**Hand-over after the visit: builder of inspection machines for small printed parts**

They need a brushless linear motor stage with its EtherCAT servo drive built in. It carries a camera head over trays, always level. Their present axis trails a moving cable outside, which snags and breaks.

**Motion**
- Stroke 200 mm, speed 1.5 m/s, payload 2 kg with its centre up to 30 mm above the tool face.
- A full stroke within 0.3 s, once every 2 s, for ten million strokes.
- Position steps of 1 µm or finer. Slow scans must run without jerks, or the picture smears.
- If control fails at full thrust anywhere in the stroke, the unit must catch its own carriage.

**Fit**
- Body 64 mm wide, to line up with their other axes. Everything within 470 x 85 x 100 mm and 4.5 kg, plugs not counted.
- Host plate: M4 screws from below, reaching in 6 mm, in two rows of four, 100 mm apart along and 35 mm across; two 4 mm pins 240 mm apart on the centreline.
- Tool face 85 mm above the host plate. The 120 mm long camera plate takes four M4 on 100 x 10 mm. A second fixture takes eight M3 at ±10.5 and ±37 mm along, 31.75 mm either side of centre.

**Electrical**
- 48 V DC, 100 W lasting, 8 A for 0.1 s. Their stop relay cuts it; 24 V logic stays on, and the position must survive.
- Plugs, all facing the front: two RJ45, USB type B, a two-pole 5.08 mm power plug and a 14-pin ribbon plug.
- No moving cable outside.

**Surroundings**
- Dry, clean room. Operators reach in, so a 12 mm finger probe must not enter the body.

**Business**
- 200 a year, at a build cost below 2,400 euros. We are a small precision machine shop: at most 3,000 euros for dedicated tooling, and we don't wind motors.

**Design reasoning**

## What 0.2 m in 0.3 s asks for

A triangular move needs 4 x 0.2 / 0.3² = 8.9 m/s² and peaks at 1.33 m/s. I allow 0.58 kg for the carriage, so 2.58 kg moves and the thrust is 23 N. Once every 2 s that is 23 x √(0.3/2) = 8.9 N lasting, before drag.

| Drive | At the brief's limits | Verdict |
|---|---|---|
| Iron-core linear motor | Cogs in slow scans, and its magnets load the guide | Jerks |
| Ironless linear motor | No cogging, no pull on the guide | Chosen |

The bought coil gives 7 N/A, 12 N lasting and 48 N peak. At peak thrust the carriage gains 48 / 2.58 = 18.6 m/s² and reaches 1.5 m/s in 0.08 s, inside the supply's 0.1 s. With the coil cold, the voltage suffices: 6.9 A through 2 ohms a phase plus 3.5 V of back-EMF, times √6, is 42 V. With the coil 100 K hotter it would be 55 V, but 29 N reaches 1.5 m/s in half the stroke and then takes only 37 V.

Moving the magnets instead would spare the motor lead. But 285 mm of magnets moving 200 mm need 485 mm, over the limit. So the coil moves.

## Three lanes in 62 mm

The covers are 1 mm thick, which leaves a 62 mm base. From the front it holds a 23 mm lead channel, a 22.5 mm rib for the rail and a 16 mm magnet track: 61.5 mm. The track stands upright; laid flat, its 26 mm height would make that 71.5 mm.

One size 12 rail, 345 mm long, carries two long blocks 58 mm apart. At peak thrust the payload tips them with 37 N x 74 mm = 2.7 N m, or 47 N a block, against a dynamic rating of 3,240 N. The rail lies against a milled shoulder. A dam and gutter in front keep its grease off the encoder scale.

The saddle reaches out through side slots 7.5 mm high, with 1 mm of air above and below it. The top cover stays fixed beneath the carriage frame.

## A 0.4 mm gap beside the coil

Two 4 mm steel yokes stand either side of an 8 mm spacer. Each magnet is 2.5 mm thick in a 0.5 mm seat, so the magnets face each other across 4 mm. The blade is 3.2 mm thick and clears them by 0.4 mm a side. Tolerances of rib, yoke, spacer, saddle, block, magnet and blade add up to 0.32 mm at worst. That is why yokes and spacer are ground.

The track is 315 mm long. Coil plus full travel between bumpers takes 85 + 208 = 293 mm, so thrust holds to both ends. The second yoke is the same part as the first, turned round.

## Leads that never show

Motor and encoder leads are flat continuous-flex cables, 6.5 x 1.5 mm. They roll one inside the other in the front channel, the inner at 18.25 mm radius, about 12 thicknesses. A clamp on the carriage and one on the base hold them, with 15 mm kept straight beyond each. They enter the drive box through a split grommet.

## Position, limits and the runaway

An optical head with 0.5 µm steps reads a 240 mm steel tape on the rib. The 24 V logic feeds it, so the count outlives a stop.

Two inductive switches see a steel flag 1.5 mm past each end of the stroke, 2.5 mm before the bumper. Stopping from 1.5 m/s takes 60 mm, so the switches serve homing and slow moves only.

The bumpers do the catching. A runaway gathers 48 N x 0.204 m = 9.8 J; I estimate 3,600 N at the end plate. The bumper sits 56 mm up and two M4 screws 32 mm up. Prising about the plate's foot, they share 3,600 x 56/32 = 6,300 N, and the nearer takes 10/14 of it, 4,500 N. A stainless A2-70 M4 yields at 3,950 N, so these screws are class 12.9. At their counterbores the plate bends with 3,600 N x 24 mm, about 250 MPa, and 6061-T6 yields near 275 MPa. That is too close for an estimated blow: the plate must be thickened, or proved by a fuller calculation, before release.

## The drive goes on the end

Beside the body, a 55 mm box would make the unit 119 mm wide. Beneath it, the box would take the height that the 85 mm tool face leaves. On the end it gives 420 mm overall. Two boards stand upright on an 8 mm wall, which also takes the drive's heat. The sockets face the front, and the three internal plugs face the removable back panel.

## Made without dies

An extruded base or a cast box would spend tooling money on a die, and their seats would still be milled. So the thick pieces are milled and the skins are cut and bent on standard tools.

| Pieces | Material | Process |
|---|---|---|
| Base, brackets, cable clamps | Aluminium 6061-T6 | Milled, anodised |
| End plates, saddle, carriage frame | Aluminium 6061-T6 | Milled, nickel-plated |
| Yokes, track spacer | Mild steel S235 | Milled, ground, nickel-plated |
| Box floor and wall | Aluminium 6061-T6 | Milled, passivated |
| Heat spreader | Aluminium 6061-T6 | Milled, tumbled |
| Side and top covers | Stainless 304, 1 mm | Laser-cut, bent |
| Hood, connector and back panels | Aluminium 5052-H32, 1.5 mm | Laser-cut; hood bent |
| Encoder shim | Stainless 304, 0.5 mm | Laser-cut |
| Limit flag | Steel DC01, 1 mm | Laser-cut, zinc-plated |
| Bumpers | TPU | Sawn from rod |
| Thermal pad | Silicone | Cut from sheet |
| Boards | FR4 | Etched, reflowed |

Coil, magnets, rail, blocks, scale, read head, switches and sockets are bought.

## Assembly and service

1. Screw the rail to the base. Screw the yokes to the spacer bare, so that no magnet pulls on a loose yoke; then slide the magnets down their glued seats and fit the track.
2. Fit scale, switches and fixed clamp. Run the saddle, with coil and blocks, onto the rail's far end; the blocks guide the blade into the track.
3. Fit read head, leads and flag, then the end plates with their bumpers.
4. Build the box: hood, floor, then the wall with both boards. Push in the plugs from the rear and close the panels.
5. Fit side covers, top cover and carriage frame.

For service, the back panel alone gives access to the three plugs.

## Check against the brief

| Target | Verdict |
|---|---|
| 200 mm stroke | Met, with 4 mm to each bumper |
| 1.5 m/s, 2 kg | Met by calculation: 37 V of 48 V at 29 N, with the coil 100 K hotter |
| 0.3 s every 2 s | Met by calculation: 23 N of 48 N, 8.9 N of 12 N lasting; drag to be tested |
| Ten million strokes | To be tested; the leads decide it |
| Steps of 1 µm | Met, 0.5 µm |
| Slow scans without jerks | No cogging; speed ripple to be tested |
| Catch a runaway | Open: end plate, guide blocks and top cover to be worked out, then tested |
| Body 64 mm wide | Met; the carriage is 69 mm wide and the box 76 mm |
| 470 x 85 x 100 mm | Met, 420 x 76.5 x 88 mm |
| 4.5 kg | Met, about 4 kg estimated |
| Host and tool patterns, 85 mm face | Met |
| 120 mm camera plate | Met, 16 mm from the box at the home bumper |
| Supply, surviving position | To be tested |
| Plugs at the front, no outside moving cable | Met |
| 12 mm probe | Met, widest slot 9 mm at the end plates |
| Dry, clean room | Suits it; the slots have no seals |
| 2,400 euros at 200 a year | Not costed; bought motor parts, a shared yoke and a shared side cover serve it |
| 3,000 euros of tooling | Not costed; no piece needs a die or mould |

Trade-offs, and points still open:
- The worst tolerance stack leaves only 0.08 mm beside the blade.
- In a runaway the payload pushes with 2.8 kN, 59 mm above the bumper. That puts about 2.8 kN on each guide block, close to its dynamic rating; the static rating, which governs a single blow, is still to be checked. The top cover may also yield where it rests on an end plate, and needs a stiffer seat if calculation confirms it. Both are also to be inspected afterwards.
- The box stands 3 mm above the tool face, so a longer camera plate could strike it. Centred, about 130 mm is the limit, since a runaway squeezes the 20 mm bumper to half; the buyer has yet to give the second fixture's length.
- There is no brake: without power the carriage rolls freely. After a stop it can meet a bumper at 1.5 m/s with 2.9 J; I must ask the buyer whether that is allowed where operators reach in.
- The coil has no Hall sensors, so the drive nudges the carriage at power-up to find its phase.
- The drive's firmware is still to be written, and the order of the RJ45 jacks' pins is to be checked before boards are ordered.

design.py (build123d, millimetres) builds the pieces and their assembly, and ends with product, the parts list, where each made piece names the folder of its shop programs. Its other words: bodies: what moves as one, the first standing still; joins: how the copies of a body hold; joints: a tree, each at 0 in the pose drawn; stops: copies that meet at the end of a range; cables: drawn only; order: each copy with the way it comes from, and how far; show: about six seconds of the product at work; yearly: how many are made in a year; spec: the ratings, loads, sizes and flows of such a product; drives: what moves each axis; tools: tool points with their payload; tolerances: datums, sizes and fits that matter, by piece. Part 1 of 2:

FILE: design.py
"""Ironless linear motor stage, 64 mm wide with 200 mm of stroke, and its EtherCAT servo drive in an end box.

X runs along the travel from the face of the box, Y across it, Z up from the underside.
"""
import math

from build123d import *


UP, DOWN, FRONT, REAR, LEFT, RIGHT = (0, 0, 1), (0, 0, -1), (0, -1, 0), (0, 1, 0), (-1, 0, 0), (1, 0, 0)
SIDES = (-1, 1)


def row(count, pitch, middle=0):
    """Evenly spaced places about a middle."""
    return [middle + (k - (count - 1) / 2) * pitch for k in range(count)]


# Screws and pins
PITCH = {2.5: 0.45, 3: 0.5, 4: 0.7}
CLEARANCE = {2.5: 2.9, 3: 3.4, 4: 4.5}
COUNTERBORE = {3: 6.5, 4: 7.5}
CAP_HEAD = {2.5: 4.5, 3: 5.5, 4: 7}  # ISO 4762
HEX_KEY = {2.5: 2, 3: 2.5, 4: 3}
SUNK_HEAD = {2.5: 5.6, 3: 6.72}  # ISO 10642
HEAD_DEPTH = 3.2  # of a counterbore for M3
SMALL_COUNTERBORE = 6  # for M3, where an edge is near
THREAD_DEPTH = 8  # blind M3 threads
SHORT_THREAD = 6.5  # blind threads of brackets, switches and the top cover
DOWEL, DOWEL_L, LONG_DOWEL_L, LEAD_IN = 3, 12, 20, 0.3  # ISO 2338 m6
DOWEL_PRESS, DOWEL_SLIP = DOWEL - 0.02, DOWEL + 0.1  # the holes in base and saddle, and in the box's floor
DOWEL_SLOT, DOWEL_SLOT_W = 0.4, DOWEL + 0.03  # the rear pin of a pair only clocks its piece

# Travel
BODY_L, BODY_W, STROKE = 360, 64, 200
OVERTRAVEL = 4  # from each end of the stroke to its bumper
MID = BODY_L / 2
END_T, END_R = 6.5, 1
CARRIAGE_X = 207

# Covers
COVER_T, COVER_R = 1, 1
SIDE_H, SIDE_L, LIP_W = 60, 346.5, 13
SIDE_SCREW_Z, SIDE_SCREWS = 4, row(4, 104)
TOP_W, TOP_Z, SLOT_TOP, FLANGE_R = 56, 77.5, 67.5, 2.5
FLANGE_SCREW_Z, TOP_SCREWS = 72, row(2, BODY_L - END_T)
COVER_HOLE = 5.2  # the sunk heads pass through the sheet into the base

# End plates
COVER_PLAY = 0.15  # on each side of a plate's head, so that the bent top cover slips over it
END_HEAD_W, END_H = TOP_W - 2 * (COVER_T + COVER_PLAY), TOP_Z - COVER_T
END_NECK_W, END_SLOT_Z, END_SLOT_R, END_HEAD_R = 27, 69, 3.5, 1.5
END_SCREWS = [(-24, 4.5), (23, 14)]  # y, z
STOP_SCREWS, STOP_HEAD_DEPTH, STOP_THREAD = [(-4, 32), (10, 32)], 4, 8.5  # M4: they take the bumper's blow
END_DOWELS = [(-12, 4), (16, 4)]  # y, z
END_DOWEL_DEPTH = 6.5  # pin length in the base
BUMPER_D, BUMPER_Z, BUMPER_SEAT, BUMPER_SQUEEZE = 14, 56, 4.5, 0.5  # polyurethane of 90 Shore A
UNDERCUT_D, UNDERCUT_W = BUMPER_D + 0.5, 2  # the bumper's foot swells behind the ring at its pocket's mouth
POST_H, POST_Y, POST_Z = 3, (24, BODY_W / 2 - COVER_T - 0.1), (50, 58)  # they back the side covers' upper corners
GROMMET_Y, GROMMET_Z, GROMMET_HOLE = -20.5, 18.5, 18  # the plugs pass while the split grommet is out
GROMMET_BORE, GROMMET_D, GROMMET_BEAD, GROMMET_LIP = 13, 21, 19, 1.5

# Base: a channel for the leads in front, the rail's rib in the middle, the track's step behind
BASE_L, BASE_W = BODY_L - 2 * END_T, BODY_W - 2 * COVER_T
CHANNEL_Z, RIB_FRONT, RIB_REAR, RAIL_Z, TRACK_Z = 8, -8, 14.5, 36, 22
SHOULDER_H, RELIEF_W, RELIEF_DEPTH = 2, 1.5, 0.4  # the rail's datum shoulder and its corner relief
DAM_W = 1  # in front of the rail a dam and a gutter keep the guide's grease from the scale
LEDGE_W, LEDGE_Z = 2, 14.5  # the limit switches stand on it
MOUNT_HOLES = [(x, y) for y in row(2, 35) for x in row(4, 100)]  # M4 for the host's screws, which go 6 deep
MOUNT_PINS, MOUNT_PIN_D, MOUNT_PIN_DEPTH = row(2, 240), 4, 8  # H7

# Guide: miniature ball rail of size 12 with long blocks
RAIL_L, RAIL_W, RAIL_H, RAIL_GRIP, RAIL_HOLES = 345, 12, 7.8, 3.3, row(14, 25)
RACE_Z, RACE_R = 5.4, 1.2
BLOCK_L, BLOCK_W, BLOCK_H, BLOCK_LIFT, BLOCK_THREAD = 47.5, 27, 13, 3, 3.5
BLOCKS, BLOCK_HOLES = row(2, 58), [(x, y) for x in row(2, 20) for y in row(2, 20)]
SADDLE_Z = RAIL_Z + BLOCK_H

# Motor
POLE_PITCH, POLES = 10.5, 30  # north and south alternate along a yoke, and unlike poles face each other
TRACK_L, TRACK_H, YOKE_T, SPACER = POLES * POLE_PITCH, 26, 4, 8
MAGNET_W, MAGNET_H, MAGNET_T, MAGNET_Z = 9, 15, 2.5, 10.5
SEAT_W, SEAT_DEPTH, SEAT_R = 9.2, 0.5, 2  # the seats that space the magnets
YOKE_SCREWS = row(7, 4 * POLE_PITCH, -POLE_PITCH)  # the second yoke is the first turned round
TRACK_SCREWS, TRACK_GRIP = row(5, 6 * POLE_PITCH, -5), 9
COIL_L, COIL_U, BAR_W, BAR_H, BLADE_T, BLADE_H = 85, 9, 12, 8, 3.2, 18
COIL_SCREWS, COIL_HEAD_DEPTH, BLADE_R, BLADE_LEAD_IN = row(5, 19), 3, 3, 0.6
TRACK_X, TRACK_Y = MID + COIL_U, RIB_REAR + YOKE_T + SPACER / 2

# Carriage; U is measured along X from its centre
CARRIAGE_L, CARRIAGE_W, TOOL_Z, FRAME_T, FRAME_EDGE = 108, 69, 85, 6, 0.5
WINDOW_L, WINDOW_W, WINDOW_R = 90, 34, 5
WALL_T, WALL_FOOT_Z = 5.5, 65
SCREW_Y = (CARRIAGE_W - WALL_T) / 2
FRAME_SCREWS = [(s * u, t * SCREW_Y) for t in SIDES for s in SIDES for u in (21, 47)]
PAYLOAD_M3 = [(s * u, t * SCREW_Y) for t in SIDES for s in SIDES for u in (10.5, 37)]  # payload screws end inside the frame
PAYLOAD_M4 = [(u, y) for u in row(2, 100) for y in row(2, 10)]
FRAME_DOWELS, FRAME_DOWEL_IN = [(0, t * SCREW_Y) for t in SIDES], 3
FRAME_Z = TOOL_Z - FRAME_T
RUNNING_GAP = 1  # between the saddle and the covers
WING_Z, DECK_Z = SIDE_H + RUNNING_GAP, SLOT_TOP - RUNNING_GAP
WING_BEVEL = WALL_FOOT_Z - WING_Z
NECK_Y, NECK_Z = BODY_W / 2 - LIP_W - RUNNING_GAP, SADDLE_Z + BAR_H  # its ledges locate coil and brackets
STEM_FRONT, STEM_REAR, STEM_LIP = -16, TRACK_Y - BAR_W / 2, 3  # the lip is the blocks' datum
BLOCK_GRIP, STEM_SCREW_Z = 5, SADDLE_Z + BAR_H / 2
GROOVE_U, GROOVE_W, GROOVE_H = -47.25, 7.5, 4.5  # the motor lead crosses the saddle here
BUMPER_L = MID - (STROKE + CARRIAGE_L) / 2 - OVERTRAVEL - END_T + BUMPER_SEAT

# Encoder and limit switches
SCALE_L, SCALE_W, SCALE_T, SCALE_Z, RIDE_HEIGHT = 240, 8, 0.3, 30, 2.2
HEAD_U, HEAD_L, HEAD_W, HEAD_T, HEAD_SCREWS, HEAD_THREAD = -14, 20.5, 12.7, 8, row(2, 14), 5
SCALE_Y, SCALE_PLAY = RIB_FRONT + 0.5, 0.2  # the tape lies in a groove, and is laid along its lower edge
SCALE_GROOVE = (SCALE_Z - SCALE_W / 2, SCALE_Z + SCALE_W / 2 + SCALE_PLAY)
HEAD_BACK = SCALE_Y - SCALE_T - RIDE_HEIGHT - HEAD_T
BRACKET_T, BRACKET_R = 5, 2
SHIM_T = 0.5  # the toleranced faces keep the ride height within the head's 0.2; a head of another depth takes another shim
BRACKET_U, BRACKET_FOOT_Z, BRACKET_SCREWS, SLOT_PLAY = (-24, 3), 24, row(2, 10, -7), 1  # upright slots set the head's height and yaw
BRACKET_TOP_Z = NECK_Z - SLOT_PLAY / 2
FLAG_U, FLAG_W, FLAG_T, FLAG_FOOT_Z, FLAG_R, FLAG_SCREWS = -31, 12, 1, 16, 1, row(2, 6)
SWITCH_L, SWITCH_W, SWITCH_T, SWITCH_EYE, SWITCH_HOLE, SWITCH_GRIP = 23, 8, 7, 4, 12, 4.5
TRIP = 1.5  # past each end of the stroke the flag's edge reaches a switch's eye, well before the bumper
SWITCH_X = row(2, STROKE + FLAG_W + 2 * TRIP, MID + FLAG_U)
SWITCH_Z = LEDGE_Z + SWITCH_W / 2

# Leads and their rolling loop: two flat continuous-flex cables, the encoder's four shielded pairs inside the motor's four shielded cores
FLAT_W, FLAT_T, THIN_LEAD_D = 6.5, 1.5, 2.5
LOOP_R, LOOP_STRAIGHT = 19, 10 * FLAT_T  # between the two cables, which stay straight for this length beyond each clamp
CLAMP_L, CLAMP_W, CLAMP_H, CLAMP_HEEL, CLAMP_SCREWS = 16, 14, 5, 3, row(2, 8)
LANE_Y, LANE_W, LANE_DEPTH = -6.5, FLAT_W + 0.3, 2 * FLAT_T - 0.2  # from the clamp's screws; it presses the cables flat
LANE_FLARE, CLAMP_RELIEF = 0.5, 1.5  # at both mouths of the lane
CLAMP_Y, MOVING_CLAMP_U = STEM_FRONT - CLAMP_HEEL, 22
# The loop rolls at half the carriage's speed: this is its centre with the carriage at the far bumper.
LOOP_END_X = MID + STROKE / 2 + OVERTRAVEL + MOVING_CLAMP_U + CLAMP_L / 2 + LOOP_STRAIGHT
FIXED_CLAMP_X = LOOP_END_X - STROKE / 2 - OVERTRAVEL - LOOP_STRAIGHT - CLAMP_L / 2
CLIP_X, CLIP_W, CLIP_T, CLIP_RISE, CLIP_Y = (90, 180), 6, 0.5, 2.3, (-3, 4.9, 8.3)  # they hold down the far switch's lead
LOOP_Z = CHANNEL_Z + FLAT_T + LOOP_R
HANGER_Z, HANGER_U, HANGER_L, HANGER_SCREWS = LOOP_Z + LOOP_R + FLAT_T, 29, 43, row(2, 34)  # the cable bracket roofs the upper run

# Drive box
BOX_L, BOX_FRONT, BOX_REAR, BOX_H = 55, -42, 34, 88
SKIN_T, SKIN_R, PANEL_R = 1.5, 1.5, 2
BOX_PLATE = 8  # floor and wall
INSIDE_FRONT, INSIDE_REAR, INSIDE_TOP, WALL_X = BOX_FRONT + SKIN_T, BOX_REAR - SKIN_T, BOX_H - SKIN_T, BOX_PLATE - BOX_L
LOW_SCREW_Z, PANEL_INSET, HOOD_INSET, HOOD_SCREWS = BOX_PLATE / 2, 3.8, 3.4, row(2, 52)
LOW_SCREWS = [(PANEL_INSET - BOX_L, LOW_SCREW_Z), (-PANEL_INSET, LOW_SCREW_Z)]  # x, z
PANEL_SCREWS = [(PANEL_INSET - BOX_L, 81)] + LOW_SCREWS
BACK_SCREWS = [(PANEL_INSET - BOX_L, 64)] + LOW_SCREWS
SKIN_HOLE, SKIN_RELIEF, SKIN_THREAD = 3.6, 3, 5.5  # the sunk heads pass through the sheet
SKIRT_PIN_HOLE, SKIRT_GROMMET_HOLE = 3.4, GROMMET_D + 1
EARTH_Y, EARTH_Z, WASHER_D, WASHER_BORE, WASHER_T = -25, 20, 9, 4.3, 0.8  # the M4 terminal for the host's earth lead, on the wall
REBATE, WALL_SCREWS = 1, row(2, 42, -4)  # the wall's seat on the floor
FOOT_T, FOOT_Y, FOOT_H, FOOT_SCREWS, FOOT_SCREW_Z = 4, (-8.5, 21), 22, row(2, 20, 6), 17  # the floor's flange
SPREADER_Y, SPREADER_Z, SPREADER_L, SPREADER_W, SPREADER_R, SPREADER_SCREWS = 10.5, 42, 38, 16, 3.5, row(2, 24)
SPREADER_PLAY, PAD_T, PAD_SQUEEZE = 0.1, 2, 0.4  # the pad is of soft, filled silicone
USB_Z, JACK_Z, IO_Z, LIGHT_X, LIGHT_Z, LIGHT_HOLE = 78, row(2, 19.5, 61), 25.5, -24.5, 41, 3.2
PANEL_WINDOWS = [  # corners x, z
    [(-41.5, 72.5), (-21.2, 72.5), (-21.2, 83.5), (-31, 83.5), (-31, 84), (-41.5, 84)],  # USB type B and power, side by side
    [(-15.5, 42), (-2.5, 42), (-2.5, 78), (-15.5, 78)],  # two RJ45
    [(-27, 13.5), (-17, 13.5), (-17, 37.5), (-27, 37.5)],  # IEC 60603-13, 14 pins
]

# Boards, upright and stacked on the wall
BOARD_T, BOARD_Y, BOARD_Z, BOARD_R, BOARD_HOLE = 1.6, (-40, 31), (10, 85), 1, 3.2
BOARD_HOLES = [(-14, 36), (-10.5, 74.4), (27, 75), (27, 30.5)]  # y, z; the last is earthed
WALL_STANDOFF, BOARD_STANDOFF, STUD_L = 15, 13, 6
BAY_Y, BAY_Z = 14, 26.5  # both boards lack their lower rear corner, so that finger and thumb can pinch the motor plug
DRIVE_X = WALL_X + WALL_STANDOFF + BOARD_T  # the faces that carry the chips
INTERFACE_X = DRIVE_X + BOARD_STANDOFF
JACK_X = INTERFACE_X + BOARD_T
SPREADER_T = WALL_STANDOFF + REBATE - PAD_T + PAD_SQUEEZE
STACK_Y, STACK_Z, STACK_PINS, STACK_SOCKET_H, STACK_PIN_L = 6.5, 81, 12, 8.5, 5.5
MOTOR_SOCKET_Z, ENCODER_SOCKET_Z, LIMIT_SOCKET_Z, SOCKET_Y = 18.3, 44, 65, 20  # all three mouths face the back panel
SOCKET_PINS_IN, IO_PINS_IN = 6.25, 13.28  # from the mouth
PIN, PIN_PITCH = 0.64, 2.54  # square header pins
JACK_W, JACK_L, JACK_H, SHIELD_T = 16.2, 25.4, 13.5, 0.25  # RJ45 with magnetics, latch up: Molex 93465
JACK_MOUTH_W, JACK_MOUTH_Z, JACK_TAB = 11.9, (3.4, 10.3), (0.6, 2.4)  # the shield's tabs reach into the mouth, and touch the plug's shield
JACK_PINS_IN, JACK_PEGS_IN, JACK_PEGS, JACK_PEG_D = 17.25, 10.9, row(2, 11.43), 3.25  # from the mouth
JACK_LEGS_IN, JACK_LEGS, LEG_HOLE = 13.95, row(2, 15.59), 1.58  # for the shields' legs
POWER_PITCH, POWER_L, POWER_H, POWER_WALL, POWER_MOUTH = 5.08, 12, 8.6, 1, 8
MOTOR_PINS_IN, MOTOR_PEGS_IN, MOTOR_PEGS, MOTOR_PEG_D = 8.92, 4.6, row(2, 4.7), 3  # Micro-Fit 3.0, from the mouth
MOTOR_PLUG = (15.7, 9.9, 5.6, 8)  # socket width, depth and height, and how far the plug stands out: 4 poles at 3 mm
LIMIT_PLUG = (13.9, 7.6, 4.8, 2.5)  # 6 poles at 2 mm: one plug for both switches, so that they can't be swapped
ENCODER_PLUG = (19.9, 7.6, 4.8, 2.5)  # 9 poles at 2 mm
PLUG_WALL, BARB_H, BARB_W, BARB_Y = 0.9, 0.4, 1.2, (1.5, 3.5)


def facing(point, way):
    """A place whose Z axis points that way."""
    return Plane(point, z_dir=way).location


def on_face(way, points):
    """Places for holes on a face that looks that way."""
    return Locations(*[facing(point, way) for point in points])


def bore(d, depth):
    Cylinder(d / 2, depth, align=(Align.CENTER, Align.CENTER, Align.MAX), mode=Mode.SUBTRACT)


def countersink(d):
    Cone(0, d / 2, d / 2, align=(Align.CENTER, Align.CENTER, Align.MAX), mode=Mode.SUBTRACT)


def drilled_depth(d, thread):
    """A blind hole is drilled three pitches deeper than its thread."""
    return thread + 3 * PITCH[d]


def tapped(d, thread):
    bore(d, thread)
    bore(d - PITCH[d], drilled_depth(d, thread))


def counterbored(d, through, head_d, head_depth):
    bore(CLEARANCE[d], through)
    bore(head_d, head_depth)


def reamed(d, depth):
    bore(d, depth)
    Cone(d / 2, d / 2 + LEAD_IN, LEAD_IN, align=(Align.CENTER, Align.CENTER, Align.MAX), mode=Mode.SUBTRACT)


def dowel_mouths(pair):
    """The centres of a round hole and of the ends of a slot along Y, for a pair of dowels."""
    return [pair[0]] + [(pair[1][0], y, pair[1][2]) for y in about(DOWEL_SLOT, pair[1][1])]


def dowel_pair(way, pair, depth):
    for d, point in zip((DOWEL, DOWEL_SLOT_W, DOWEL_SLOT_W), dowel_mouths(pair)):
        with on_face(way, [point]):
            reamed(d, depth)
    with Locations(Plane(pair[1], x_dir=REAR, z_dir=way).location):
        Box(DOWEL_SLOT, DOWEL_SLOT_W, depth, align=(Align.CENTER, Align.CENTER, Align.MAX), mode=Mode.SUBTRACT)


def dowel_seat(d, depth):
    """A blind reamed hole with its drill's point."""
    reamed(d, depth)
    with Locations((0, 0, -depth)):
        Cone(0, d / 2, 0.3 * d, align=(Align.CENTER, Align.CENTER, Align.MAX), mode=Mode.SUBTRACT)


def block(x, y, z, mode=Mode.ADD):
    """A box between three pairs of coordinates."""
    with Locations((sum(x) / 2, sum(y) / 2, sum(z) / 2)):
        Box(abs(x[1] - x[0]), abs(y[1] - y[0]), abs(z[1] - z[0]), mode=mode)


def about(size, middle=0):
    return middle - size / 2, middle + size / 2


def profile(plane, corners):
    """A sketch through corners (a, b) or (a, b, radius)."""
    with BuildSketch(plane) as sketch:
        Polygon(*[corner[:2] for corner in corners], align=None)
        for a, b, radius in (corner for corner in corners if len(corner) == 3):
            fillet(sketch.vertices().sort_by_distance((a, b, 0))[0], radius)
    return sketch.sketch


def rectangle(a, b, *radius):
    return [(a[0], b[0], *radius), (a[1], b[0], *radius), (a[1], b[1], *radius), (a[0], b[1], *radius)]


def mirrored(half):
    """The corners of an outline that is symmetric about its second axis."""
    return half + [(-a, *rest) for a, *rest in reversed(half)]


# ---------------------------------------------------------------- body

def base_holes():
    """The base's hole patterns, about the middle of its underside."""
    return {
        "rail": [(x, 0, RAIL_Z) for x in RAIL_HOLES],
        "track": [(TRACK_X - MID + x, TRACK_Y, 0) for x in TRACK_SCREWS],
        "clamps": [(x - MID, CLAMP_Y, CHANNEL_Z) for x in (*CLIP_X, *(FIXED_CLAMP_X + u for u in CLAMP_SCREWS))],
        "mount front": [(x, y, 0) for x, y in MOUNT_HOLES if y < 0],
        "mount rear": [(x, y, 0) for x, y in MOUNT_HOLES if y > 0],
        "pins": [(x, 0, 0) for x in MOUNT_PINS],
        "switches": [(x - SWITCH_HOLE - MID, RIB_FRONT, SWITCH_Z) for x in SWITCH_X],
        "covers": {s: [(x, s * BASE_W / 2, SIDE_SCREW_Z) for x in SIDE_SCREWS] for s in SIDES},
        "ends": {s: [(s * BASE_L / 2, y, z) for y, z in END_SCREWS] for s in SIDES},
        "stops": {s: [(s * BASE_L / 2, y, z) for y, z in STOP_SCREWS] for s in SIDES},
        "dowels": {s: [(s * BASE_L / 2, y, z) for y, z in END_DOWELS] for s in SIDES},
    }


def make_base():
    edge, datum, dam, holes = BASE_W / 2, RAIL_W / 2, RIB_FRONT + DAM_W, base_holes()
    section = [(-edge, 0), (edge, 0), (edge, TRACK_Z), (RIB_REAR, TRACK_Z), (RIB_REAR, RAIL_Z + SHOULDER_H),
               (datum, RAIL_Z + SHOULDER_H), (datum, RAIL_Z - RELIEF_DEPTH), (datum - RELIEF_W, RAIL_Z - RELIEF_DEPTH),
               (datum - RELIEF_W, RAIL_Z), (dam + RELIEF_W, RAIL_Z), (dam + RELIEF_W, RAIL_Z - RELIEF_DEPTH), (dam, RAIL_Z - RELIEF_DEPTH),
               (dam, RAIL_Z + SHOULDER_H), (RIB_FRONT, RAIL_Z + SHOULDER_H), (RIB_FRONT, LEDGE_Z), (RIB_FRONT - LEDGE_W, LEDGE_Z),
               (RIB_FRONT - LEDGE_W, CHANNEL_Z), (-edge, CHANNEL_Z)]
    with BuildPart() as base:
        extrude(profile(Plane.YZ, section), BASE_L / 2, both=True)
        block(about(BASE_L), (RIB_FRONT, SCALE_Y), SCALE_GROOVE, Mode.SUBTRACT)
        with on_face(UP, holes["rail"]):
            tapped(3, THREAD_DEPTH)
        with on_face(UP, holes["clamps"]):
            bore(3, CHANNEL_Z)
        with on_face(DOWN, holes["track"]):
            counterbored(3, TRACK_Z, COUNTERBORE[3], TRACK_Z - TRACK_GRIP)
        with on_face(DOWN, holes["mount front"]):
            bore(4, CHANNEL_Z)
        with on_face(DOWN, holes["mount rear"]):
            tapped(4, THREAD_DEPTH)
        with on_face(DOWN, holes["pins"]):
            reamed(MOUNT_PIN_D, MOUNT_PIN_DEPTH)
        with on_face(FRONT, holes["switches"]):
            tapped(3, SHORT_THREAD)
        for s in SIDES:
            with on_face((0, s, 0), holes["covers"][s]):
                tapped(3, THREAD_DEPTH)
                countersink(COVER_HOLE)
            with on_face((s, 0, 0), holes["ends"][s]):
                tapped(3, THREAD_DEPTH)
            with on_face((s, 0, 0), holes["stops"][s]):
                tapped(4, STOP_THREAD)
            with on_face((s, 0, 0), holes["dowels"][s]):
                dowel_seat(DOWEL_PRESS, END_DOWEL_DEPTH)
    return base.part


END_OUTLINE = mirrored([(BODY_W / 2, 0), (BODY_W / 2, SIDE_H, END_R), (END_NECK_W / 2, SIDE_H, END_SLOT_R),
                        (END_NECK_W / 2, END_SLOT_Z, END_SLOT_R), (END_HEAD_W / 2, END_SLOT_Z), (END_HEAD_W / 2, END_H, END_HEAD_R)])


def end_plate(out):
    """The features that both end plates have; out is the sign of X on the outer face."""
    outer, inner = out * END_T / 2, -out * END_T / 2
    extrude(profile(Plane.YZ, END_OUTLINE), END_T / 2, both=True)
    with on_face((out, 0, 0), [(outer, y, z) for y, z in END_SCREWS]):
        counterbored(3, END_T, SMALL_COUNTERBORE, HEAD_DEPTH)
    with on_face((out, 0, 0), [(outer, y, z) for y, z in STOP_SCREWS]):
        counterbored(4, END_T, COUNTERBORE[4], STOP_HEAD_DEPTH)
    dowel_pair((-out, 0, 0), [(inner, y, z) for y, z in END_DOWELS], END_T)
    with on_face((-out, 0, 0), [(inner, 0, BUMPER_Z)]):
        reamed(BUMPER_D - BUMPER_SQUEEZE, BUMPER_SEAT)
        with Locations((0, 0, UNDERCUT_W - BUMPER_SEAT)):
            bore(UNDERCUT_D, UNDERCUT_W)
    with on_face(UP, [(0, 0, END_H)]):
        tapped(3, SHORT_THREAD)
    for s in SIDES:
        block((inner, inner - out * POST_H), [s * y for y in POST_Y], POST_Z)
        with on_face((0, s, 0), [(0, s * END_HEAD_W / 2, FLANGE_SCREW_Z)]):
            tapped(3, SHORT_THREAD)


def make_far_end_plate():
    with BuildPart() as plate:
        end_plate(1)
    return plate.part


def make_drive_end_plate():
    with BuildPart() as plate:
        end_plate(-1)
        with on_face(RIGHT, [(END_T / 2, GROMMET_Y, GROMMET_Z)]):
            reamed(GROMMET_HOLE, END_T)
        with on_face(RIGHT, [(END_T / 2, y, FOOT_SCREW_Z) for y in FOOT_SCREWS]):
            bore(3, END_T)
    return plate.part


def make_bumper():
    with BuildPart() as bumper:
        Cylinder(BUMPER_D / 2, BUMPER_L, align=(Align.CENTER, Align.CENTER, Align.MIN))
    return bumper.part


def make_side_cover():
    """The outer face lies in Y = 0, and the lip points to +Y."""
    section = [(0, 0), (COVER_T, 0), (COVER_T, SIDE_H - COVER_T, COVER_R), (LIP_W, SIDE_H - COVER_T), (LIP_W, SIDE_H),
               (0, SIDE_H, COVER_R + COVER_T)]
    with BuildPart() as cover:
        extrude(profile(Plane.YZ, section), SIDE_L / 2, both=True)
        with on_face(FRONT, [(x, 0, SIDE_SCREW_Z) for x in SIDE_SCREWS]):
            bore(COVER_HOLE, COVER_T)
            countersink(SUNK_HEAD[3])
    return cover.part


def make_top_cover():
    """The top face lies in Z = 0."""
    edge, hem = TOP_W / 2, SLOT_TOP - TOP_Z
    section = mirrored([(edge - COVER_T, -COVER_T, COVER_R), (edge - COVER_T, hem), (edge, hem), (edge, 0, COVER_R + COVER_T)])
    with BuildPart() as cover:
        extrude(profile(Plane.YZ, section), BODY_L / 2, both=True)
        fillet(cover.edges().filter_by(Axis.Y).group_by(Axis.Z)[0], FLANGE_R)
        with on_face(UP, [(x, 0, 0) for x in TOP_SCREWS]):
            bore(CLEARANCE[3], COVER_T)
        for s in SIDES:
            with on_face((0, s, 0), [(x, s * edge, FLANGE_SCREW_Z - TOP_Z) for x in TOP_SCREWS]):
                bore(CLEARANCE[3], COVER_T)
    return cover.part


# ---------------------------------------------------------------- magnet track

def make_yoke():
    """It lies on its back: Y runs up the track's height, and the magnets' side is +Z."""
    seat = [(-SEAT_W / 2, TRACK_H), (-SEAT_W / 2, MAGNET_Z - SEAT_R, SEAT_R), (SEAT_W / 2, MAGNET_Z - SEAT_R, SEAT_R), (SEAT_W / 2, TRACK_H)]
    with BuildPart() as yoke:
        block(about(TRACK_L), (0, TRACK_H), (0, YOKE_T))
        with BuildSketch(Plane.XY.offset(YOKE_T)):
            with GridLocations(POLE_PITCH, 0, POLES, 1):
                add(profile(Plane.XY, seat))
        extrude(amount=-SEAT_DEPTH, mode=Mode.SUBTRACT)
        with on_face(DOWN, [(x, SPACER / 2, 0) for x in YOKE_SCREWS]):
            bore(CLEARANCE[3], YOKE_T)
            countersink(SUNK_HEAD[3])
    return yoke.part


def make_track_spacer():
    with BuildPart() as spacer:
        block(about(TRACK_L), about(SPACER), (0, SPACER))
        with on_face(UP, [(x, 0, SPACER) for x in TRACK_SCREWS]):
            bore(3, SPACER)
        with on_face(FRONT, [(s * x, -SPACER / 2, SPACER / 2) for s in SIDES for x in YOKE_SCREWS]):
            bore(3, SPACER)
    return spacer.part


# ---------------------------------------------------------------- carriage

def saddle_holes():
    """The saddle's hole patterns, about the middle of its face on the guide blocks."""
    side = STEM_SCREW_Z - SADDLE_Z
    return {
        "blocks": [(u + x, y, DECK_Z - SADDLE_Z) for u in BLOCKS for x, y in BLOCK_HOLES],
        "frame": [(u, y, FRAME_Z - SADDLE_Z) for u, y in FRAME_SCREWS],
        "dowels": [(u, y, FRAME_Z - SADDLE_Z) for u, y in FRAME_DOWELS],
        "coil": [(COIL_U + u, STEM_REAR, side) for u in COIL_SCREWS],
        "brackets": [(u, STEM_FRONT, side) for u in BRACKET_SCREWS + [HANGER_U + x for x in HANGER_SCREWS]],
        "flag": [(FLAG_U + u, STEM_FRONT, side) for u in FLAG_SCREWS],
    }


def make_saddle():
    edge, holes = CARRIAGE_W / 2, saddle_holes()
    wings = mirrored([(NECK_Y, NECK_Z), (NECK_Y, WING_Z), (edge - WING_BEVEL, WING_Z), (edge, WALL_FOOT_Z), (edge, FRAME_Z),
                      (edge - WALL_T, FRAME_Z), (edge - WALL_T, DECK_Z)])
    stem = [(STEM_FRONT, NECK_Z), (STEM_FRONT, SADDLE_Z - STEM_LIP), (-BLOCK_W / 2, SADDLE_Z - STEM_LIP),
            (-BLOCK_W / 2, SADDLE_Z), (STEM_REAR, SADDLE_Z), (STEM_REAR, NECK_Z)]
    with BuildPart() as saddle:
        extrude(profile(Plane.YZ, [(y, z - SADDLE_Z) for y, z in wings + stem]), CARRIAGE_L / 2, both=True)
        block(about(GROOVE_W, GROOVE_U), (STEM_FRONT, STEM_REAR), (-STEM_LIP, GROOVE_H), Mode.SUBTRACT)
        with on_face(UP, holes["blocks"]):
            counterbored(3, DECK_Z - SADDLE_Z, COUNTERBORE[3], DECK_Z - SADDLE_Z - BLOCK_GRIP)
        with on_face(UP, holes["frame"]):
            tapped(3, THREAD_DEPTH)
        with on_face(UP, holes["dowels"]):
            reamed(DOWEL_PRESS, DOWEL_L - FRAME_DOWEL_IN)
        with on_face(REAR, holes["coil"]):
            tapped(3, THREAD_DEPTH)
        with on_face(FRONT, holes["brackets"]):
            tapped(3, SHORT_THREAD)
        with on_face(FRONT, holes["flag"]):
            tapped(2.5, SHORT_THREAD)
    return saddle.part


def make_carriage_frame():
    with BuildPart() as frame:
        with BuildSketch():
            Rectangle(CARRIAGE_L, CARRIAGE_W)
            RectangleRounded(WINDOW_L, WINDOW_W, WINDOW_R, mode=Mode.SUBTRACT)
        extrude(amount=FRAME_T)
        chamfer(frame.edges().group_by(Axis.Z)[-1], FRAME_EDGE)
        with BuildSketch(Plane.XY.offset(FRAME_T)):  # the screw heads' recesses are open to the sides
            with Locations(*[(u, y + math.copysign(WALL_T / 2, y)) for u, y in FRAME_SCREWS]):
                SlotCenterToCenter(WALL_T, COUNTERBORE[3], rotation=90)
        extrude(amount=-HEAD_DEPTH, mode=Mode.SUBTRACT)
        with on_face(UP, [(u, y, FRAME_T) for u, y in FRAME_SCREWS]):
            bore(CLEARANCE[3], FRAME_T)
        for d, places in ((3, PAYLOAD_M3), (4, PAYLOAD_M4)):
            with on_face(UP, [(u, y, FRAME_T) for u, y in places]):
                bore(d, FRAME_T)
        dowel_pair(DOWN, [(u, y, 0) for u, y in FRAME_DOWELS], FRAME_T)
    return frame.part


HEAD_BRACKET_T, HEAD_STEP = BRACKET_T - SHIM_T, STEM_FRONT - SHIM_T - HEAD_BACK


def make_encoder_bracket():
    """It lies on the face that meets the shim: X is the carriage's U, and Y runs up from the scale's middle."""
    top, foot = BRACKET_TOP_Z - SCALE_Z, BRACKET_FOOT_Z - SCALE_Z
    with BuildPart() as bracket:
        extrude(profile(Plane.XY, rectangle(BRACKET_U, (foot, top), BRACKET_R)), HEAD_BRACKET_T)
        block(BRACKET_U, (foot, HEAD_W / 2), (0, HEAD_STEP), Mode.SUBTRACT)
        with BuildSketch():
            with Locations(*[(u, STEM_SCREW_Z - SCALE_Z) for u in BRACKET_SCREWS]):
                SlotCenterToCenter(SLOT_PLAY, CLEARANCE[3], rotation=90)
            with Locations(*[(HEAD_U + u, 0) for u in HEAD_SCREWS]):
                Circle(CLEARANCE[2.5] / 2)
        extrude(amount=HEAD_BRACKET_T, mode=Mode.SUBTRACT)
    return bracket.part


SHIM_OUTLINE = rectangle(BRACKET_U, (SADDLE_Z - STEM_LIP - STEM_SCREW_Z, BRACKET_TOP_Z - STEM_SCREW_Z), BRACKET_R)
FLAG_OUTLINE = rectangle(about(FLAG_W), (FLAG_FOOT_Z - STEM_SCREW_Z, NECK_Z - STEM_SCREW_Z), FLAG_R)
HANGER_OUTLINE = rectangle(about(HANGER_L), (-CLAMP_W, 0), BRACKET_R)
HANGER_THREADS = [(MOVING_CLAMP_U - HANGER_U + x, -CLAMP_HEEL, 0) for x in CLAMP_SCREWS]
HANGER_HOLES = [(x, -CLAMP_W, STEM_SCREW_Z - HANGER_Z) for x in HANGER_SCREWS]
HANGER_H = NECK_Z - HANGER_Z


def make_encoder_shim():
    """Y runs up from its screws."""
    with BuildPart() as shim:
        extrude(profile(Plane.XY, SHIM_OUTLINE), SHIM_T)
        with on_face(UP, [(u, 0, SHIM_T) for u in BRACKET_SCREWS]):
            bore(CLEARANCE[3], SHIM_T)
    return shim.part


def make_limit_flag():
    """Y runs up from its screws."""
    with BuildPart() as flag:
        extrude(profile(Plane.XY, FLAG_OUTLINE), FLAG_T)
        with on_face(UP, [(u, 0, FLAG_T) for u in FLAG_SCREWS]):
            bore(CLEARANCE[2.5], FLAG_T)
    return flag.part


def make_cable_bracket():
    """Its back, on the saddle, lies in Y = 0; the clamp hangs under Z = 0."""
    with BuildPart() as bracket:
        extrude(profile(Plane.XY, HANGER_OUTLINE), HANGER_H, dir=UP)
        chamfer(bracket.edges().group_by(Axis.Z)[0], LANE_FLARE)
        with on_face(DOWN, HANGER_THREADS):
            bore(3, HANGER_H)
        with on_face(FRONT, HANGER_HOLES):
            counterbored(3, CLAMP_W, SMALL_COUNTERBORE, CLAMP_W - BRACKET_T)
    return bracket.part


def make_cable_clamp():
    """Its screws lie in Y = 0, and the leads in front of them."""
    end, flare = CLAMP_L / 2, LANE_DEPTH + LANE_FLARE
    side = mirrored([(end - CLAMP_RELIEF, 0), (end - CLAMP_RELIEF, flare - CLAMP_RELIEF), (end, flare), (end, CLAMP_H)])
    with BuildPart() as clamp:
        extrude(profile(Plane.XZ.offset(-CLAMP_HEEL), side), CLAMP_W, dir=FRONT)
        block(about(CLAMP_L), about(LANE_W, LANE_Y), (0, LANE_DEPTH), Mode.SUBTRACT)
        with on_face(UP, [(x, 0, CLAMP_H) for x in CLAMP_SCREWS]):
            bore(CLEARANCE[3], CLAMP_H)
    return clamp.part


# ---------------------------------------------------------------- drive box; its origin is the foot of the end plate

FLOOR_X = (WALL_X - REBATE, -SKIN_T)
FOOT_X = (-SKIN_T - FOOT_T, -SKIN_T)
BOX_DOWEL_DEPTH = LONG_DOWEL_L - END_T - END_DOWEL_DEPTH
INSIDE_Y = (INSIDE_FRONT, INSIDE_REAR)
PANEL_FACES = ((FRONT, INSIDE_FRONT, PANEL_SCREWS), (REAR, INSIDE_REAR, BACK_SCREWS))
WALL_BOLTS = [(y, LOW_SCREW_Z) for y in WALL_SCREWS] + [(SPREADER_Y + y, SPREADER_Z) for y in SPREADER_SCREWS]
FLOOR_EDGE_HOLES = [(way, [(x, y, z) for x, z in screws[2:]]) for way, y, screws in PANEL_FACES]
WALL_EDGE_HOLES = [(way, [(x - WALL_X, y, z) for x, z in screws[:2]]) for way, y, screws in PANEL_FACES] + [
    (UP, [(HOOD_INSET - BOX_PLATE, y, INSIDE_TOP) for y in HOOD_SCREWS])]


def make_box_floor():
    with BuildPart() as floor:
        block(FLOOR_X, INSIDE_Y, (0, BOX_PLATE))
        block(FOOT_X, FOOT_Y, (BOX_PLATE, FOOT_H))
        with on_face(RIGHT, [(FOOT_X[1], y, FOOT_SCREW_Z) for y in FOOT_SCREWS]):
            bore(CLEARANCE[3], FOOT_T)
        with on_face(RIGHT, [(FLOOR_X[1], y, z) for y, z in END_DOWELS]):
            dowel_seat(DOWEL_SLIP, BOX_DOWEL_DEPTH)
        with on_face(LEFT, [(FLOOR_X[0], y, LOW_SCREW_Z) for y in WALL_SCREWS]):
            tapped(3, THREAD_DEPTH)
        for way, points in FLOOR_EDGE_HOLES:
            with on_face(way, points):
                tapped(2.5, SKIN_THREAD)
                countersink(SKIN_RELIEF)
    return floor.part


def spreader_outline(play=0, y=0, z=0):
    return rectangle(about(SPREADER_L + 2 * play, y), about(SPREADER_W + 2 * play, z), SPREADER_R + play)


def make_box_wall():
    """Its inner face lies in X = 0."""
    with BuildPart() as wall:
        block((-BOX_PLATE, 0), INSIDE_Y, (0, INSIDE_TOP))
        block((-REBATE, 0), INSIDE_Y, (0, BOX_PLATE), Mode.SUBTRACT)
        extrude(profile(Plane.YZ, spreader_outline(SPREADER_PLAY, SPREADER_Y, SPREADER_Z)), REBATE, dir=LEFT, mode=Mode.SUBTRACT)
        with on_face(LEFT, [(-BOX_PLATE, y, z) for y, z in WALL_BOLTS]):
            counterbored(3, BOX_PLATE, SMALL_COUNTERBORE, HEAD_DEPTH)
        with on_face(RIGHT, [(0, y, z) for y, z in BOARD_HOLES]):
            bore(3, BOX_PLATE)
        with on_face(RIGHT, [(0, EARTH_Y, EARTH_Z)]):
            bore(4, BOX_PLATE)
        for way, points in WALL_EDGE_HOLES:
            with on_face(way, points):
                tapped(2.5, SKIN_THREAD)
                countersink(SKIN_RELIEF)
    return wall.part


def make_heat_spreader():
    with BuildPart() as spreader:
        extrude(profile(Plane.XY, spreader_outline()), SPREADER_T)
        chamfer(spreader.edges().group_by(Axis.Z)[0], LEAD_IN)
        with on_face(DOWN, [(x, 0, 0) for x in SPREADER_SCREWS]):
            tapped(3, THREAD_DEPTH)
    return spreader.part


def make_thermal_pad():
    with BuildPart() as pad:
        extrude(profile(Plane.XY, spreader_outline()), PAD_T)
    return pad.part


SKIRT_HOLES = [(y, FOOT_SCREW_Z, CLEARANCE[3]) for y in FOOT_SCREWS] + [(y, z, SKIRT_PIN_HOLE) for y, z in END_DOWELS] + [
    (GROMMET_Y, GROMMET_Z, SKIRT_GROMMET_HOLE)]  # y, z, diameter
HOOD_HOLES = [(HOOD_INSET - BOX_L, y, BOX_H) for y in HOOD_SCREWS]
PANEL_OUTLINE = rectangle((-BOX_L, 0), (0, BOX_H), PANEL_R)


def make_box_hood():
    """The box's top and its skirt, which is clamped between the floor and the end plate."""
    section = [(-BOX_L, INSIDE_TOP), (-SKIN_T, INSIDE_TOP, SKIN_R), (-SKIN_T, 0), (0, 0), (0, BOX_H, SKIN_R + SKIN_T), (-BOX_L, BOX_H)]
    with BuildPart() as hood:
        extrude(profile(Plane.XZ.offset(-INSIDE_FRONT), section), INSIDE_REAR - INSIDE_FRONT, dir=REAR)
        for y, z, d in SKIRT_HOLES:
            with on_face(RIGHT, [(0, y, z)]):
                bore(d, SKIN_T)
        with on_face(UP, HOOD_HOLES):
            bore(SKIN_HOLE, SKIN_T)
            countersink(SUNK_HEAD[2.5])
    return hood.part


def make_connector_panel():
    """It lies on its back: Y runs up the box."""
    with BuildPart() as panel:
        extrude(profile(Plane.XY, PANEL_OUTLINE), SKIN_T)
        for window in PANEL_WINDOWS:
            extrude(profile(Plane.XY, window), SKIN_T, dir=UP, mode=Mode.SUBTRACT)
        with on_face(UP, [(LIGHT_X, LIGHT_Z, SKIN_T)]):
            bore(LIGHT_HOLE, SKIN_T)
        with on_face(UP, [(x, z, SKIN_T) for x, z in PANEL_SCREWS]):
            bore(SKIN_HOLE, SKIN_T)
            countersink(SUNK_HEAD[2.5])
    return panel.part


def make_back_panel():
    """It lies on its outer face: Y runs up the box."""
    with BuildPart() as panel:
        extrude(profile(Plane.XY, PANEL_OUTLINE), SKIN_T)
        with on_face(DOWN, [(x, z, 0) for x, z in BACK_SCREWS]):
            bore(SKIN_HOLE, SKIN_T)
            countersink(SUNK_HEAD[2.5])
    return panel.part


DRIVE_OUTLINE = [(y, z, BOARD_R) for y, z in (
    (BOARD_Y[0], BOARD_Z[0]), (BAY_Y, BOARD_Z[0]), (BAY_Y, BAY_Z), (BOARD_Y[1], BAY_Z), (BOARD_Y[1], BOARD_Z[1]), (BOARD_Y[0], BOARD_Z[1]))]
INTERFACE_OUTLINE = [(-y, z, radius) for y, z, radius in reversed(DRIVE_OUTLINE)]


def make_drive_board():
    """X is the product's Y, and Y its Z."""
    with BuildPart() as board:
        extrude(profile(Plane.XY, DRIVE_OUTLINE), BOARD_T, dir=UP)
        with on_face(UP, [(y, z, BOARD_T) for y, z in BOARD_HOLES]):
            bore(BOARD_HOLE, BOARD_T)
        with on_face(UP, [(BAY_Y - MOTOR_PEGS_IN, MOTOR_SOCKET_Z + z, BOARD_T) for z in MOTOR_PEGS]):
            bore(MOTOR_PEG_D, BOARD_T)
    return board.part


def make_interface_board():
    """It faces the drive board: X is the product's -Y, and Y its Z."""
    with BuildPart() as board:
        extrude(profile(Plane.XY, INTERFACE_OUTLINE), BOARD_T, dir=UP)
        with on_face(UP, [(-y, z, BOARD_T) for y, z in BOARD_HOLES]):
            bore(BOARD_HOLE, BOARD_T)
        with on_face(UP, [(-INSIDE_FRONT - JACK_PEGS_IN, z + peg, BOARD_T) for z in JACK_Z for peg in JACK_PEGS]):
            bore(JACK_PEG_D, BOARD_T)
        legs = [(-INSIDE_FRONT - JACK_LEGS_IN, z + leg, BOARD_T) for z in JACK_Z for leg in JACK_LEGS]
        with on_face(UP, legs):
            bore(LEG_HOLE, BOARD_T)
    return board.part


# ---------------------------------------------------------------- bought units

def rail_section(play=0):
    with BuildSketch(Plane.YZ) as section:
        Rectangle(RAIL_W + 2 * play, RAIL_H + play, align=(Align.CENTER, Align.MIN))
        with Locations(*[(s * (RAIL_W + RACE_R / 2) / 2, RACE_Z) for s in SIDES]):
            Circle(RACE_R - play, mode=Mode.SUBTRACT)
    return section.sketch


def make_guide_rail():
    with BuildPart() as rail:
        extrude(rail_section(), RAIL_L / 2, both=True)
        with on_face(UP, [(x, 0, RAIL_H) for x in RAIL_HOLES]):
            bore(3.5, RAIL_H)
            bore(SMALL_COUNTERBORE, RAIL_H - RAIL_GRIP)
    return rail.part


def make_guide_block():
    steel, cap_step, play = 32, 0.4, 0.03
    with BuildPart() as carriage:
        block(about(steel), about(BLOCK_W), (BLOCK_LIFT, BLOCK_H))
        block(about(BLOCK_L), about(BLOCK_W - 2 * cap_step), (BLOCK_LIFT, BLOCK_H - cap_step))
        extrude(rail_section(play), BLOCK_L / 2, both=True, mode=Mode.SUBTRACT)
        with on_face(UP, [(x, y, BLOCK_H) for x, y in BLOCK_HOLES]):
            bore(3, BLOCK_THREAD)
    return carriage.part


def make_magnet():
    with BuildPart() as magnet:
        block(about(MAGNET_W), (0, MAGNET_H), (0, MAGNET_T))
    return magnet.part


def make_motor_coil():
    """Twelve overlapped windings potted as a blade under an aluminium bar."""
    with BuildPart() as coil:
        extrude(profile(Plane.XZ, mirrored([(COIL_L / 2, 0), (COIL_L / 2, -BLADE_H, BLADE_R)])), BLADE_T / 2, both=True)
        chamfer(coil.faces().filter_by(Axis.Y).edges().filter_by_position(Axis.Z, -BLADE_H, -BLADE_R), BLADE_LEAD_IN)
        block(about(COIL_L), about(BAR_W), (0, BAR_H))
        with on_face(REAR, [(x, BAR_W / 2, BAR_H / 2) for x in COIL_SCREWS]):
            counterbored(3, BAR_W, SMALL_COUNTERBORE, COIL_HEAD_DEPTH)
    return coil.part


def make_encoder_scale():
    with BuildPart() as tape:
        block(about(SCALE_L), (-SCALE_T, 0), about(SCALE_W))
    return tape.part


def make_read_head():
    """Its back lies in Y = 0, and its window looks to +Y."""
    with BuildPart() as head:
        extrude(profile(Plane.XZ, rectangle(about(HEAD_L), about(HEAD_W), 1)), HEAD_T, dir=REAR)
        block(about(8), (HEAD_T - 0.3, HEAD_T), about(6), Mode.SUBTRACT)
        with on_face(FRONT, [(x, 0, 0) for x in HEAD_SCREWS]):
            bore(2.5, HEAD_THREAD)
    return head.part


def make_limit_switch():
    """Its back lies in Y = 0, under the sensing spot."""
    with BuildPart() as switch:
        block((SWITCH_EYE - SWITCH_L, SWITCH_EYE), (-SWITCH_GRIP, 0), about(SWITCH_W))
        block(about(2 * SWITCH_EYE), (-SWITCH_T, 0), about(SWITCH_W))
        with on_face(REAR, [(-SWITCH_HOLE, 0, 0)]):
            bore(3.2, SWITCH_GRIP)
    return switch.part


def make_grommet():
    hole, bore_r, far = GROMMET_HOLE / 2, GROMMET_BORE / 2, END_T + GROMMET_LIP
    section = [(bore_r, -GROMMET_LIP), (GROMMET_D / 2, -GROMMET_LIP), (GROMMET_D / 2, 0), (hole, 0), (hole, END_T), (GROMMET_BEAD / 2, END_T), (hole - 0.5, far), (bore_r, far)]
    with BuildPart() as grommet:
        revolve(profile(Plane.XZ, section), Axis.Z)
    return grommet.part

def make_lead_clip():
    """Its screw lies at the origin, and its tongue reaches over the lead toward +Y."""
    heel, riser, tip = CLIP_Y
    section = [(heel, 0), (riser, 0, 2 * CLIP_T), (riser, CLIP_RISE, CLIP_T), (tip, CLIP_RISE), (tip, CLIP_RISE + CLIP_T),
               (riser - CLIP_T, CLIP_RISE + CLIP_T, 2 * CLIP_T), (riser - CLIP_T, CLIP_T, CLIP_T), (heel, CLIP_T)]
    with BuildPart() as clip:
        extrude(profile(Plane.YZ, section), CLIP_W / 2, both=True)
        with on_face(UP, [(0, 0, CLIP_T)]):
            bore(CLEARANCE[3], CLIP_T)
    return clip.part


def make_earth_washer():
    with BuildPart() as washer:
        with BuildSketch():
            Circle(WASHER_D / 2)
            Circle(WASHER_BORE / 2, mode=Mode.SUBTRACT)
        extrude(amount=WASHER_T)
    return washer.part


def make_standoff(length):
    with BuildPart() as standoff:
        with BuildSketch():
            RegularPolygon(5.5 / 2, 6, major_radius=False)
        extrude(amount=length)
        Cylinder(1.5, STUD_L, align=(Align.CENTER, Align.CENTER, Align.MAX))
        with on_face(UP, [(0, 0, length)]):
            bore(3, STUD_L)
    return standoff.part


# Sockets stand on Z = 0 with their mouth in Y = 0 and their body toward +Y; their solder tails are left off

def pegs(places, behind, hole):
    with Locations(*[(x, behind, 0) for x in places]):
        Cylinder(hole / 2 - 0.1, BOARD_T + 1, align=(Align.CENTER, Align.CENTER, Align.MAX))


def jack_mouth():
    """RJ45 to IEC 60603-7, latch up."""
    for width, z in ((JACK_MOUTH_W, JACK_MOUTH_Z), (6.3, (10.3, 11.6)), (4, (11.6, 12.6))):
        block(about(width), (0, 14), z, Mode.SUBTRACT)


def make_ethercat_jack():
    with BuildPart() as jack:
        block(about(JACK_W - 2 * SHIELD_T), (SHIELD_T, JACK_L - SHIELD_T), (0, JACK_H - SHIELD_T))
        jack_mouth()
        for x in row(8, 1.02):
            block(about(0.45, x), (4, 14), (3.4, 4.6))
        pegs(JACK_PEGS, JACK_PEGS_IN, JACK_PEG_D)
    return jack.part


def make_jack_shield():
    with BuildPart() as shield:
        block(about(JACK_W), (0, JACK_L), (0, JACK_H))
        block(about(JACK_W - 2 * SHIELD_T), (SHIELD_T, JACK_L - SHIELD_T), (0, JACK_H - SHIELD_T), Mode.SUBTRACT)
        jack_mouth()
        for s in SIDES:
            block(about(2 * JACK_TAB[0], s * JACK_MOUTH_W / 2), (0, SHIELD_T), about(JACK_TAB[1], sum(JACK_MOUTH_Z) / 2))
            for z in row(2, 4.7, 6):  # spring fingers; the shield is earthed by its soldered legs
                finger = [(s * JACK_W / 2, 0), (s * (JACK_W / 2 + 1.4), 2.5), (s * JACK_W / 2, 5)]
                extrude(profile(Plane.XY.offset(z - 1.2), finger), 2.4, dir=UP)
    return shield.part


def make_usb_socket():
    """USB 2.0 type B."""
    mouth = mirrored([(4.25, 1.6), (4.25, 7.9), (2.8, 9.4)])
    with BuildPart() as socket:
        block(about(12), (0, 16.3), (0, 10.9))
        extrude(profile(Plane.XZ, mouth), 9, dir=REAR, mode=Mode.SUBTRACT)
        block(about(5.6), (0.6, 9), (3.9, 7.1))
    return socket.part


def make_power_header():
    """Open at both ends, as MSTB 2,5/2-G-5,08: its plug is as wide as itself. It reaches through the panel, so that the plug goes right home."""
    width = 2 * POWER_PITCH
    with BuildPart() as header:
        block(about(width), (0, POWER_L), (0, POWER_H))
        block(about(width), (0, POWER_MOUTH), (POWER_WALL, POWER_H - POWER_WALL), Mode.SUBTRACT)
        key = mirrored([(POWER_WALL, POWER_WALL), (0.2, 2 * POWER_WALL)])  # it lies between the plug's round noses
        extrude(profile(Plane.XZ, key), POWER_MOUTH, dir=REAR)
        for x in row(2, POWER_PITCH):
            block(about(1, x), (1.5, POWER_MOUTH), about(1, 3.8))
    return header.part


IO_COLUMNS, IO_ROWS = row(7, PIN_PITCH), list(zip(row(2, PIN_PITCH, 4.5), about(PIN_PITCH, IO_PINS_IN - PIN_PITCH / 2)))  # height, depth of the leg


def make_io_header():
    """Box header to IEC 60603-13, 2 x 7 at 2.54 mm."""
    with BuildPart() as header:
        block(about(25.4), (0, 8.9), (0, 9))
        block(about(23), (0, 6.4), about(6.6, 4.5), Mode.SUBTRACT)
        block(about(4.5), (0, 6.4), (7, 9), Mode.SUBTRACT)
        with Locations(*[(x, 6.4, z) for x in IO_COLUMNS for z, _ in IO_ROWS]):
            Box(PIN, 6, PIN, mode=Mode.SUBTRACT)
    return header.part


def make_io_contact(height, depth):
    with BuildPart() as contact:
        block(about(PIN), (0.6, depth), about(PIN, height))
        block(about(PIN), about(PIN, depth), (0, height + PIN / 2))
    return contact.part


def make_status_light():
    height = INTERFACE_X - LIGHT_X
    with BuildPart() as light:
        block(about(4.6), (0, 6.4), (0, height + 2.3))
        with Locations(facing((0, 0, height), FRONT)):
            Cylinder(1.45, SKIN_T, align=(Align.CENTER, Align.CENTER, Align.MIN))
        fillet(light.edges().group_by(Axis.Y)[0], 0.8)
    return light.part


def make_stack_header():
    with BuildPart() as header:
        block(about(STACK_PINS * PIN_PITCH), about(5), (0, BOARD_STANDOFF - STACK_SOCKET_H - 0.5))
        with GridLocations(PIN_PITCH, PIN_PITCH, STACK_PINS, 2):
            Box(PIN, PIN, BOARD_STANDOFF - STACK_SOCKET_H + STACK_PIN_L, align=(Align.CENTER, Align.CENTER, Align.MIN))
    return header.part


def make_stack_socket():
    with BuildPart() as socket:
        block(about(STACK_PINS * PIN_PITCH), about(5), (0, STACK_SOCKET_H))
        with Locations((0, 0, STACK_SOCKET_H)):
            with GridLocations(PIN_PITCH, PIN_PITCH, STACK_PINS, 2):
                Box(PIN + 0.02, PIN + 0.02, STACK_PIN_L + 1, align=(Align.CENTER, Align.CENTER, Align.MAX), mode=Mode.SUBTRACT)
    return socket.part


def plug_nose(width, depth, height):
    """The keyed part of a plug, which fills its socket."""
    edge, top = width / 2 - PLUG_WALL, height - PLUG_WALL
    return profile(Plane.XZ, mirrored([(edge, PLUG_WALL), (edge, top), (1, top), (1, height)])), depth - 2.5


def barb_places(width):
    return row(2, width - 2 * (PLUG_WALL + BARB_W) + 0.6)


def make_socket(width, depth, height, _):
    with BuildPart() as socket:
        block(about(width), (0, depth), (0, height))
        extrude(*plug_nose(width, depth, height), dir=REAR, mode=Mode.SUBTRACT)
        for x in barb_places(width):
            block(about(BARB_W + 0.2, x), BARB_Y, (height - PLUG_WALL, height), Mode.SUBTRACT)
    return socket.part


def make_motor_socket():
    with BuildPart() as socket:
        add(make_socket(*MOTOR_PLUG))
        pegs(MOTOR_PEGS, MOTOR_PEGS_IN, MOTOR_PEG_D)
    return socket.part


def make_plug(width, depth, height, grip):
    top = height - PLUG_WALL
    with BuildPart() as plug:
        block(about(width - 0.6), (-grip, 0), (0.3, height))
        extrude(*plug_nose(width, depth, height), dir=REAR)
        for x in barb_places(width):
            extrude(profile(Plane.YZ.offset(x), [(BARB_Y[0], top), (BARB_Y[1], top), (BARB_Y[0], top + BARB_H)]), BARB_W / 2, both=True)
    return plug.part


def hex_socket(top, across_flats, depth):
    with BuildSketch(Plane.XY.offset(top)) as key:
        RegularPolygon(across_flats / 2, 6, major_radius=False)
    extrude(key.sketch, -depth, mode=Mode.SUBTRACT)


def shank(d, length):
    return [(0, -length), (0.38 * d, -length), (d / 2, 0.12 * d - length)]


def make_cap_screw(d, length):
    r = CAP_HEAD[d] / 2
    with BuildPart() as screw:
        revolve(profile(Plane.XZ, shank(d, length) + [(d / 2, 0), (r, 0), (r, 0.9 * d), (r - 0.1 * d, d), (0, d)]), Axis.Z)
        hex_socket(d, HEX_KEY[d], 0.55 * d)
    return screw.part


def make_sunk_screw(d, length):
    r = SUNK_HEAD[d] / 2
    with BuildPart() as screw:
        revolve(profile(Plane.XZ, shank(d, length) + [(d / 2, d / 2 - r), (r, 0), (0, 0)]), Axis.Z)
        hex_socket(0, d - 1, 0.44 * d)
    return screw.part


def make_button_screw(length):
    with BuildPart() as screw:
        with BuildSketch(Plane.XZ):
            with BuildLine():
                Polyline((1.3, 1.65), (0, 1.65), *shank(3, length), (1.5, 0), (2.85, 0), (2.85, 0.3))
                RadiusArc((2.85, 0.3), (1.3, 1.65), -3)
            make_face()
        revolve(axis=Axis.Z)
        hex_socket(1.65, 2, 1.1)
    return screw.part


def make_dowel(length):
    with BuildPart() as dowel:
        Cylinder(DOWEL / 2, length, align=(Align.CENTER, Align.CENTER, Align.MIN))
        chamfer(dowel.edges().filter_by(GeomType.CIRCLE), LEAD_IN)
    return dowel.part


# ---------------------------------------------------------------- assembly

def socket_at(point, mouth, up):
    """A socket's place: its mouth looks one way, and it rises from its board the other."""
    return Plane(point, x_dir=Vector(up).cross(Vector(mouth)), z_dir=up).location


AT_BASE, AT_SADDLE = Pos(MID, 0, 0), Pos(CARRIAGE_X, 0, SADDLE_Z)
AT_YOKES = [Pos(TRACK_X, TRACK_Y, TRACK_Z) * Rot(0, 0, turn) * Pos(0, SPACER / 2 + YOKE_T, 0) * Rot(90, 0, 0) for turn in (0, 180)]
AT_CLAMPS = [Pos(FIXED_CLAMP_X, CLAMP_Y, CHANNEL_Z), Pos(CARRIAGE_X + MOVING_CLAMP_U, CLAMP_Y, HANGER_Z) * Rot(0, 180, 0)]
AT_JACKS = [socket_at((JACK_X, INSIDE_FRONT, z), FRONT, RIGHT) for z in JACK_Z]
AT_IO_HEADER = socket_at((INTERFACE_X, INSIDE_FRONT, IO_Z), FRONT, LEFT)
AT_MOTOR_SOCKET = socket_at((DRIVE_X, BAY_Y, MOTOR_SOCKET_Z), REAR, RIGHT)
AT_LIMIT_SOCKET = socket_at((JACK_X, SOCKET_Y, LIMIT_SOCKET_Z), REAR, RIGHT)
AT_ENCODER_SOCKET = socket_at((JACK_X, SOCKET_Y, ENCODER_SOCKET_Z), REAR, RIGHT)


def upright(x, y, z, way):
    """A place for a flat piece that stands across X: its Y is up, and its Z points that way."""
    return Plane((x, y, z), x_dir=(0, way[0], 0), z_dir=way).location


if __name__ == "__main__":
    m3x8, m3x10, m3x16 = (make_cap_screw(3, length) for length in (8, 10, 16))
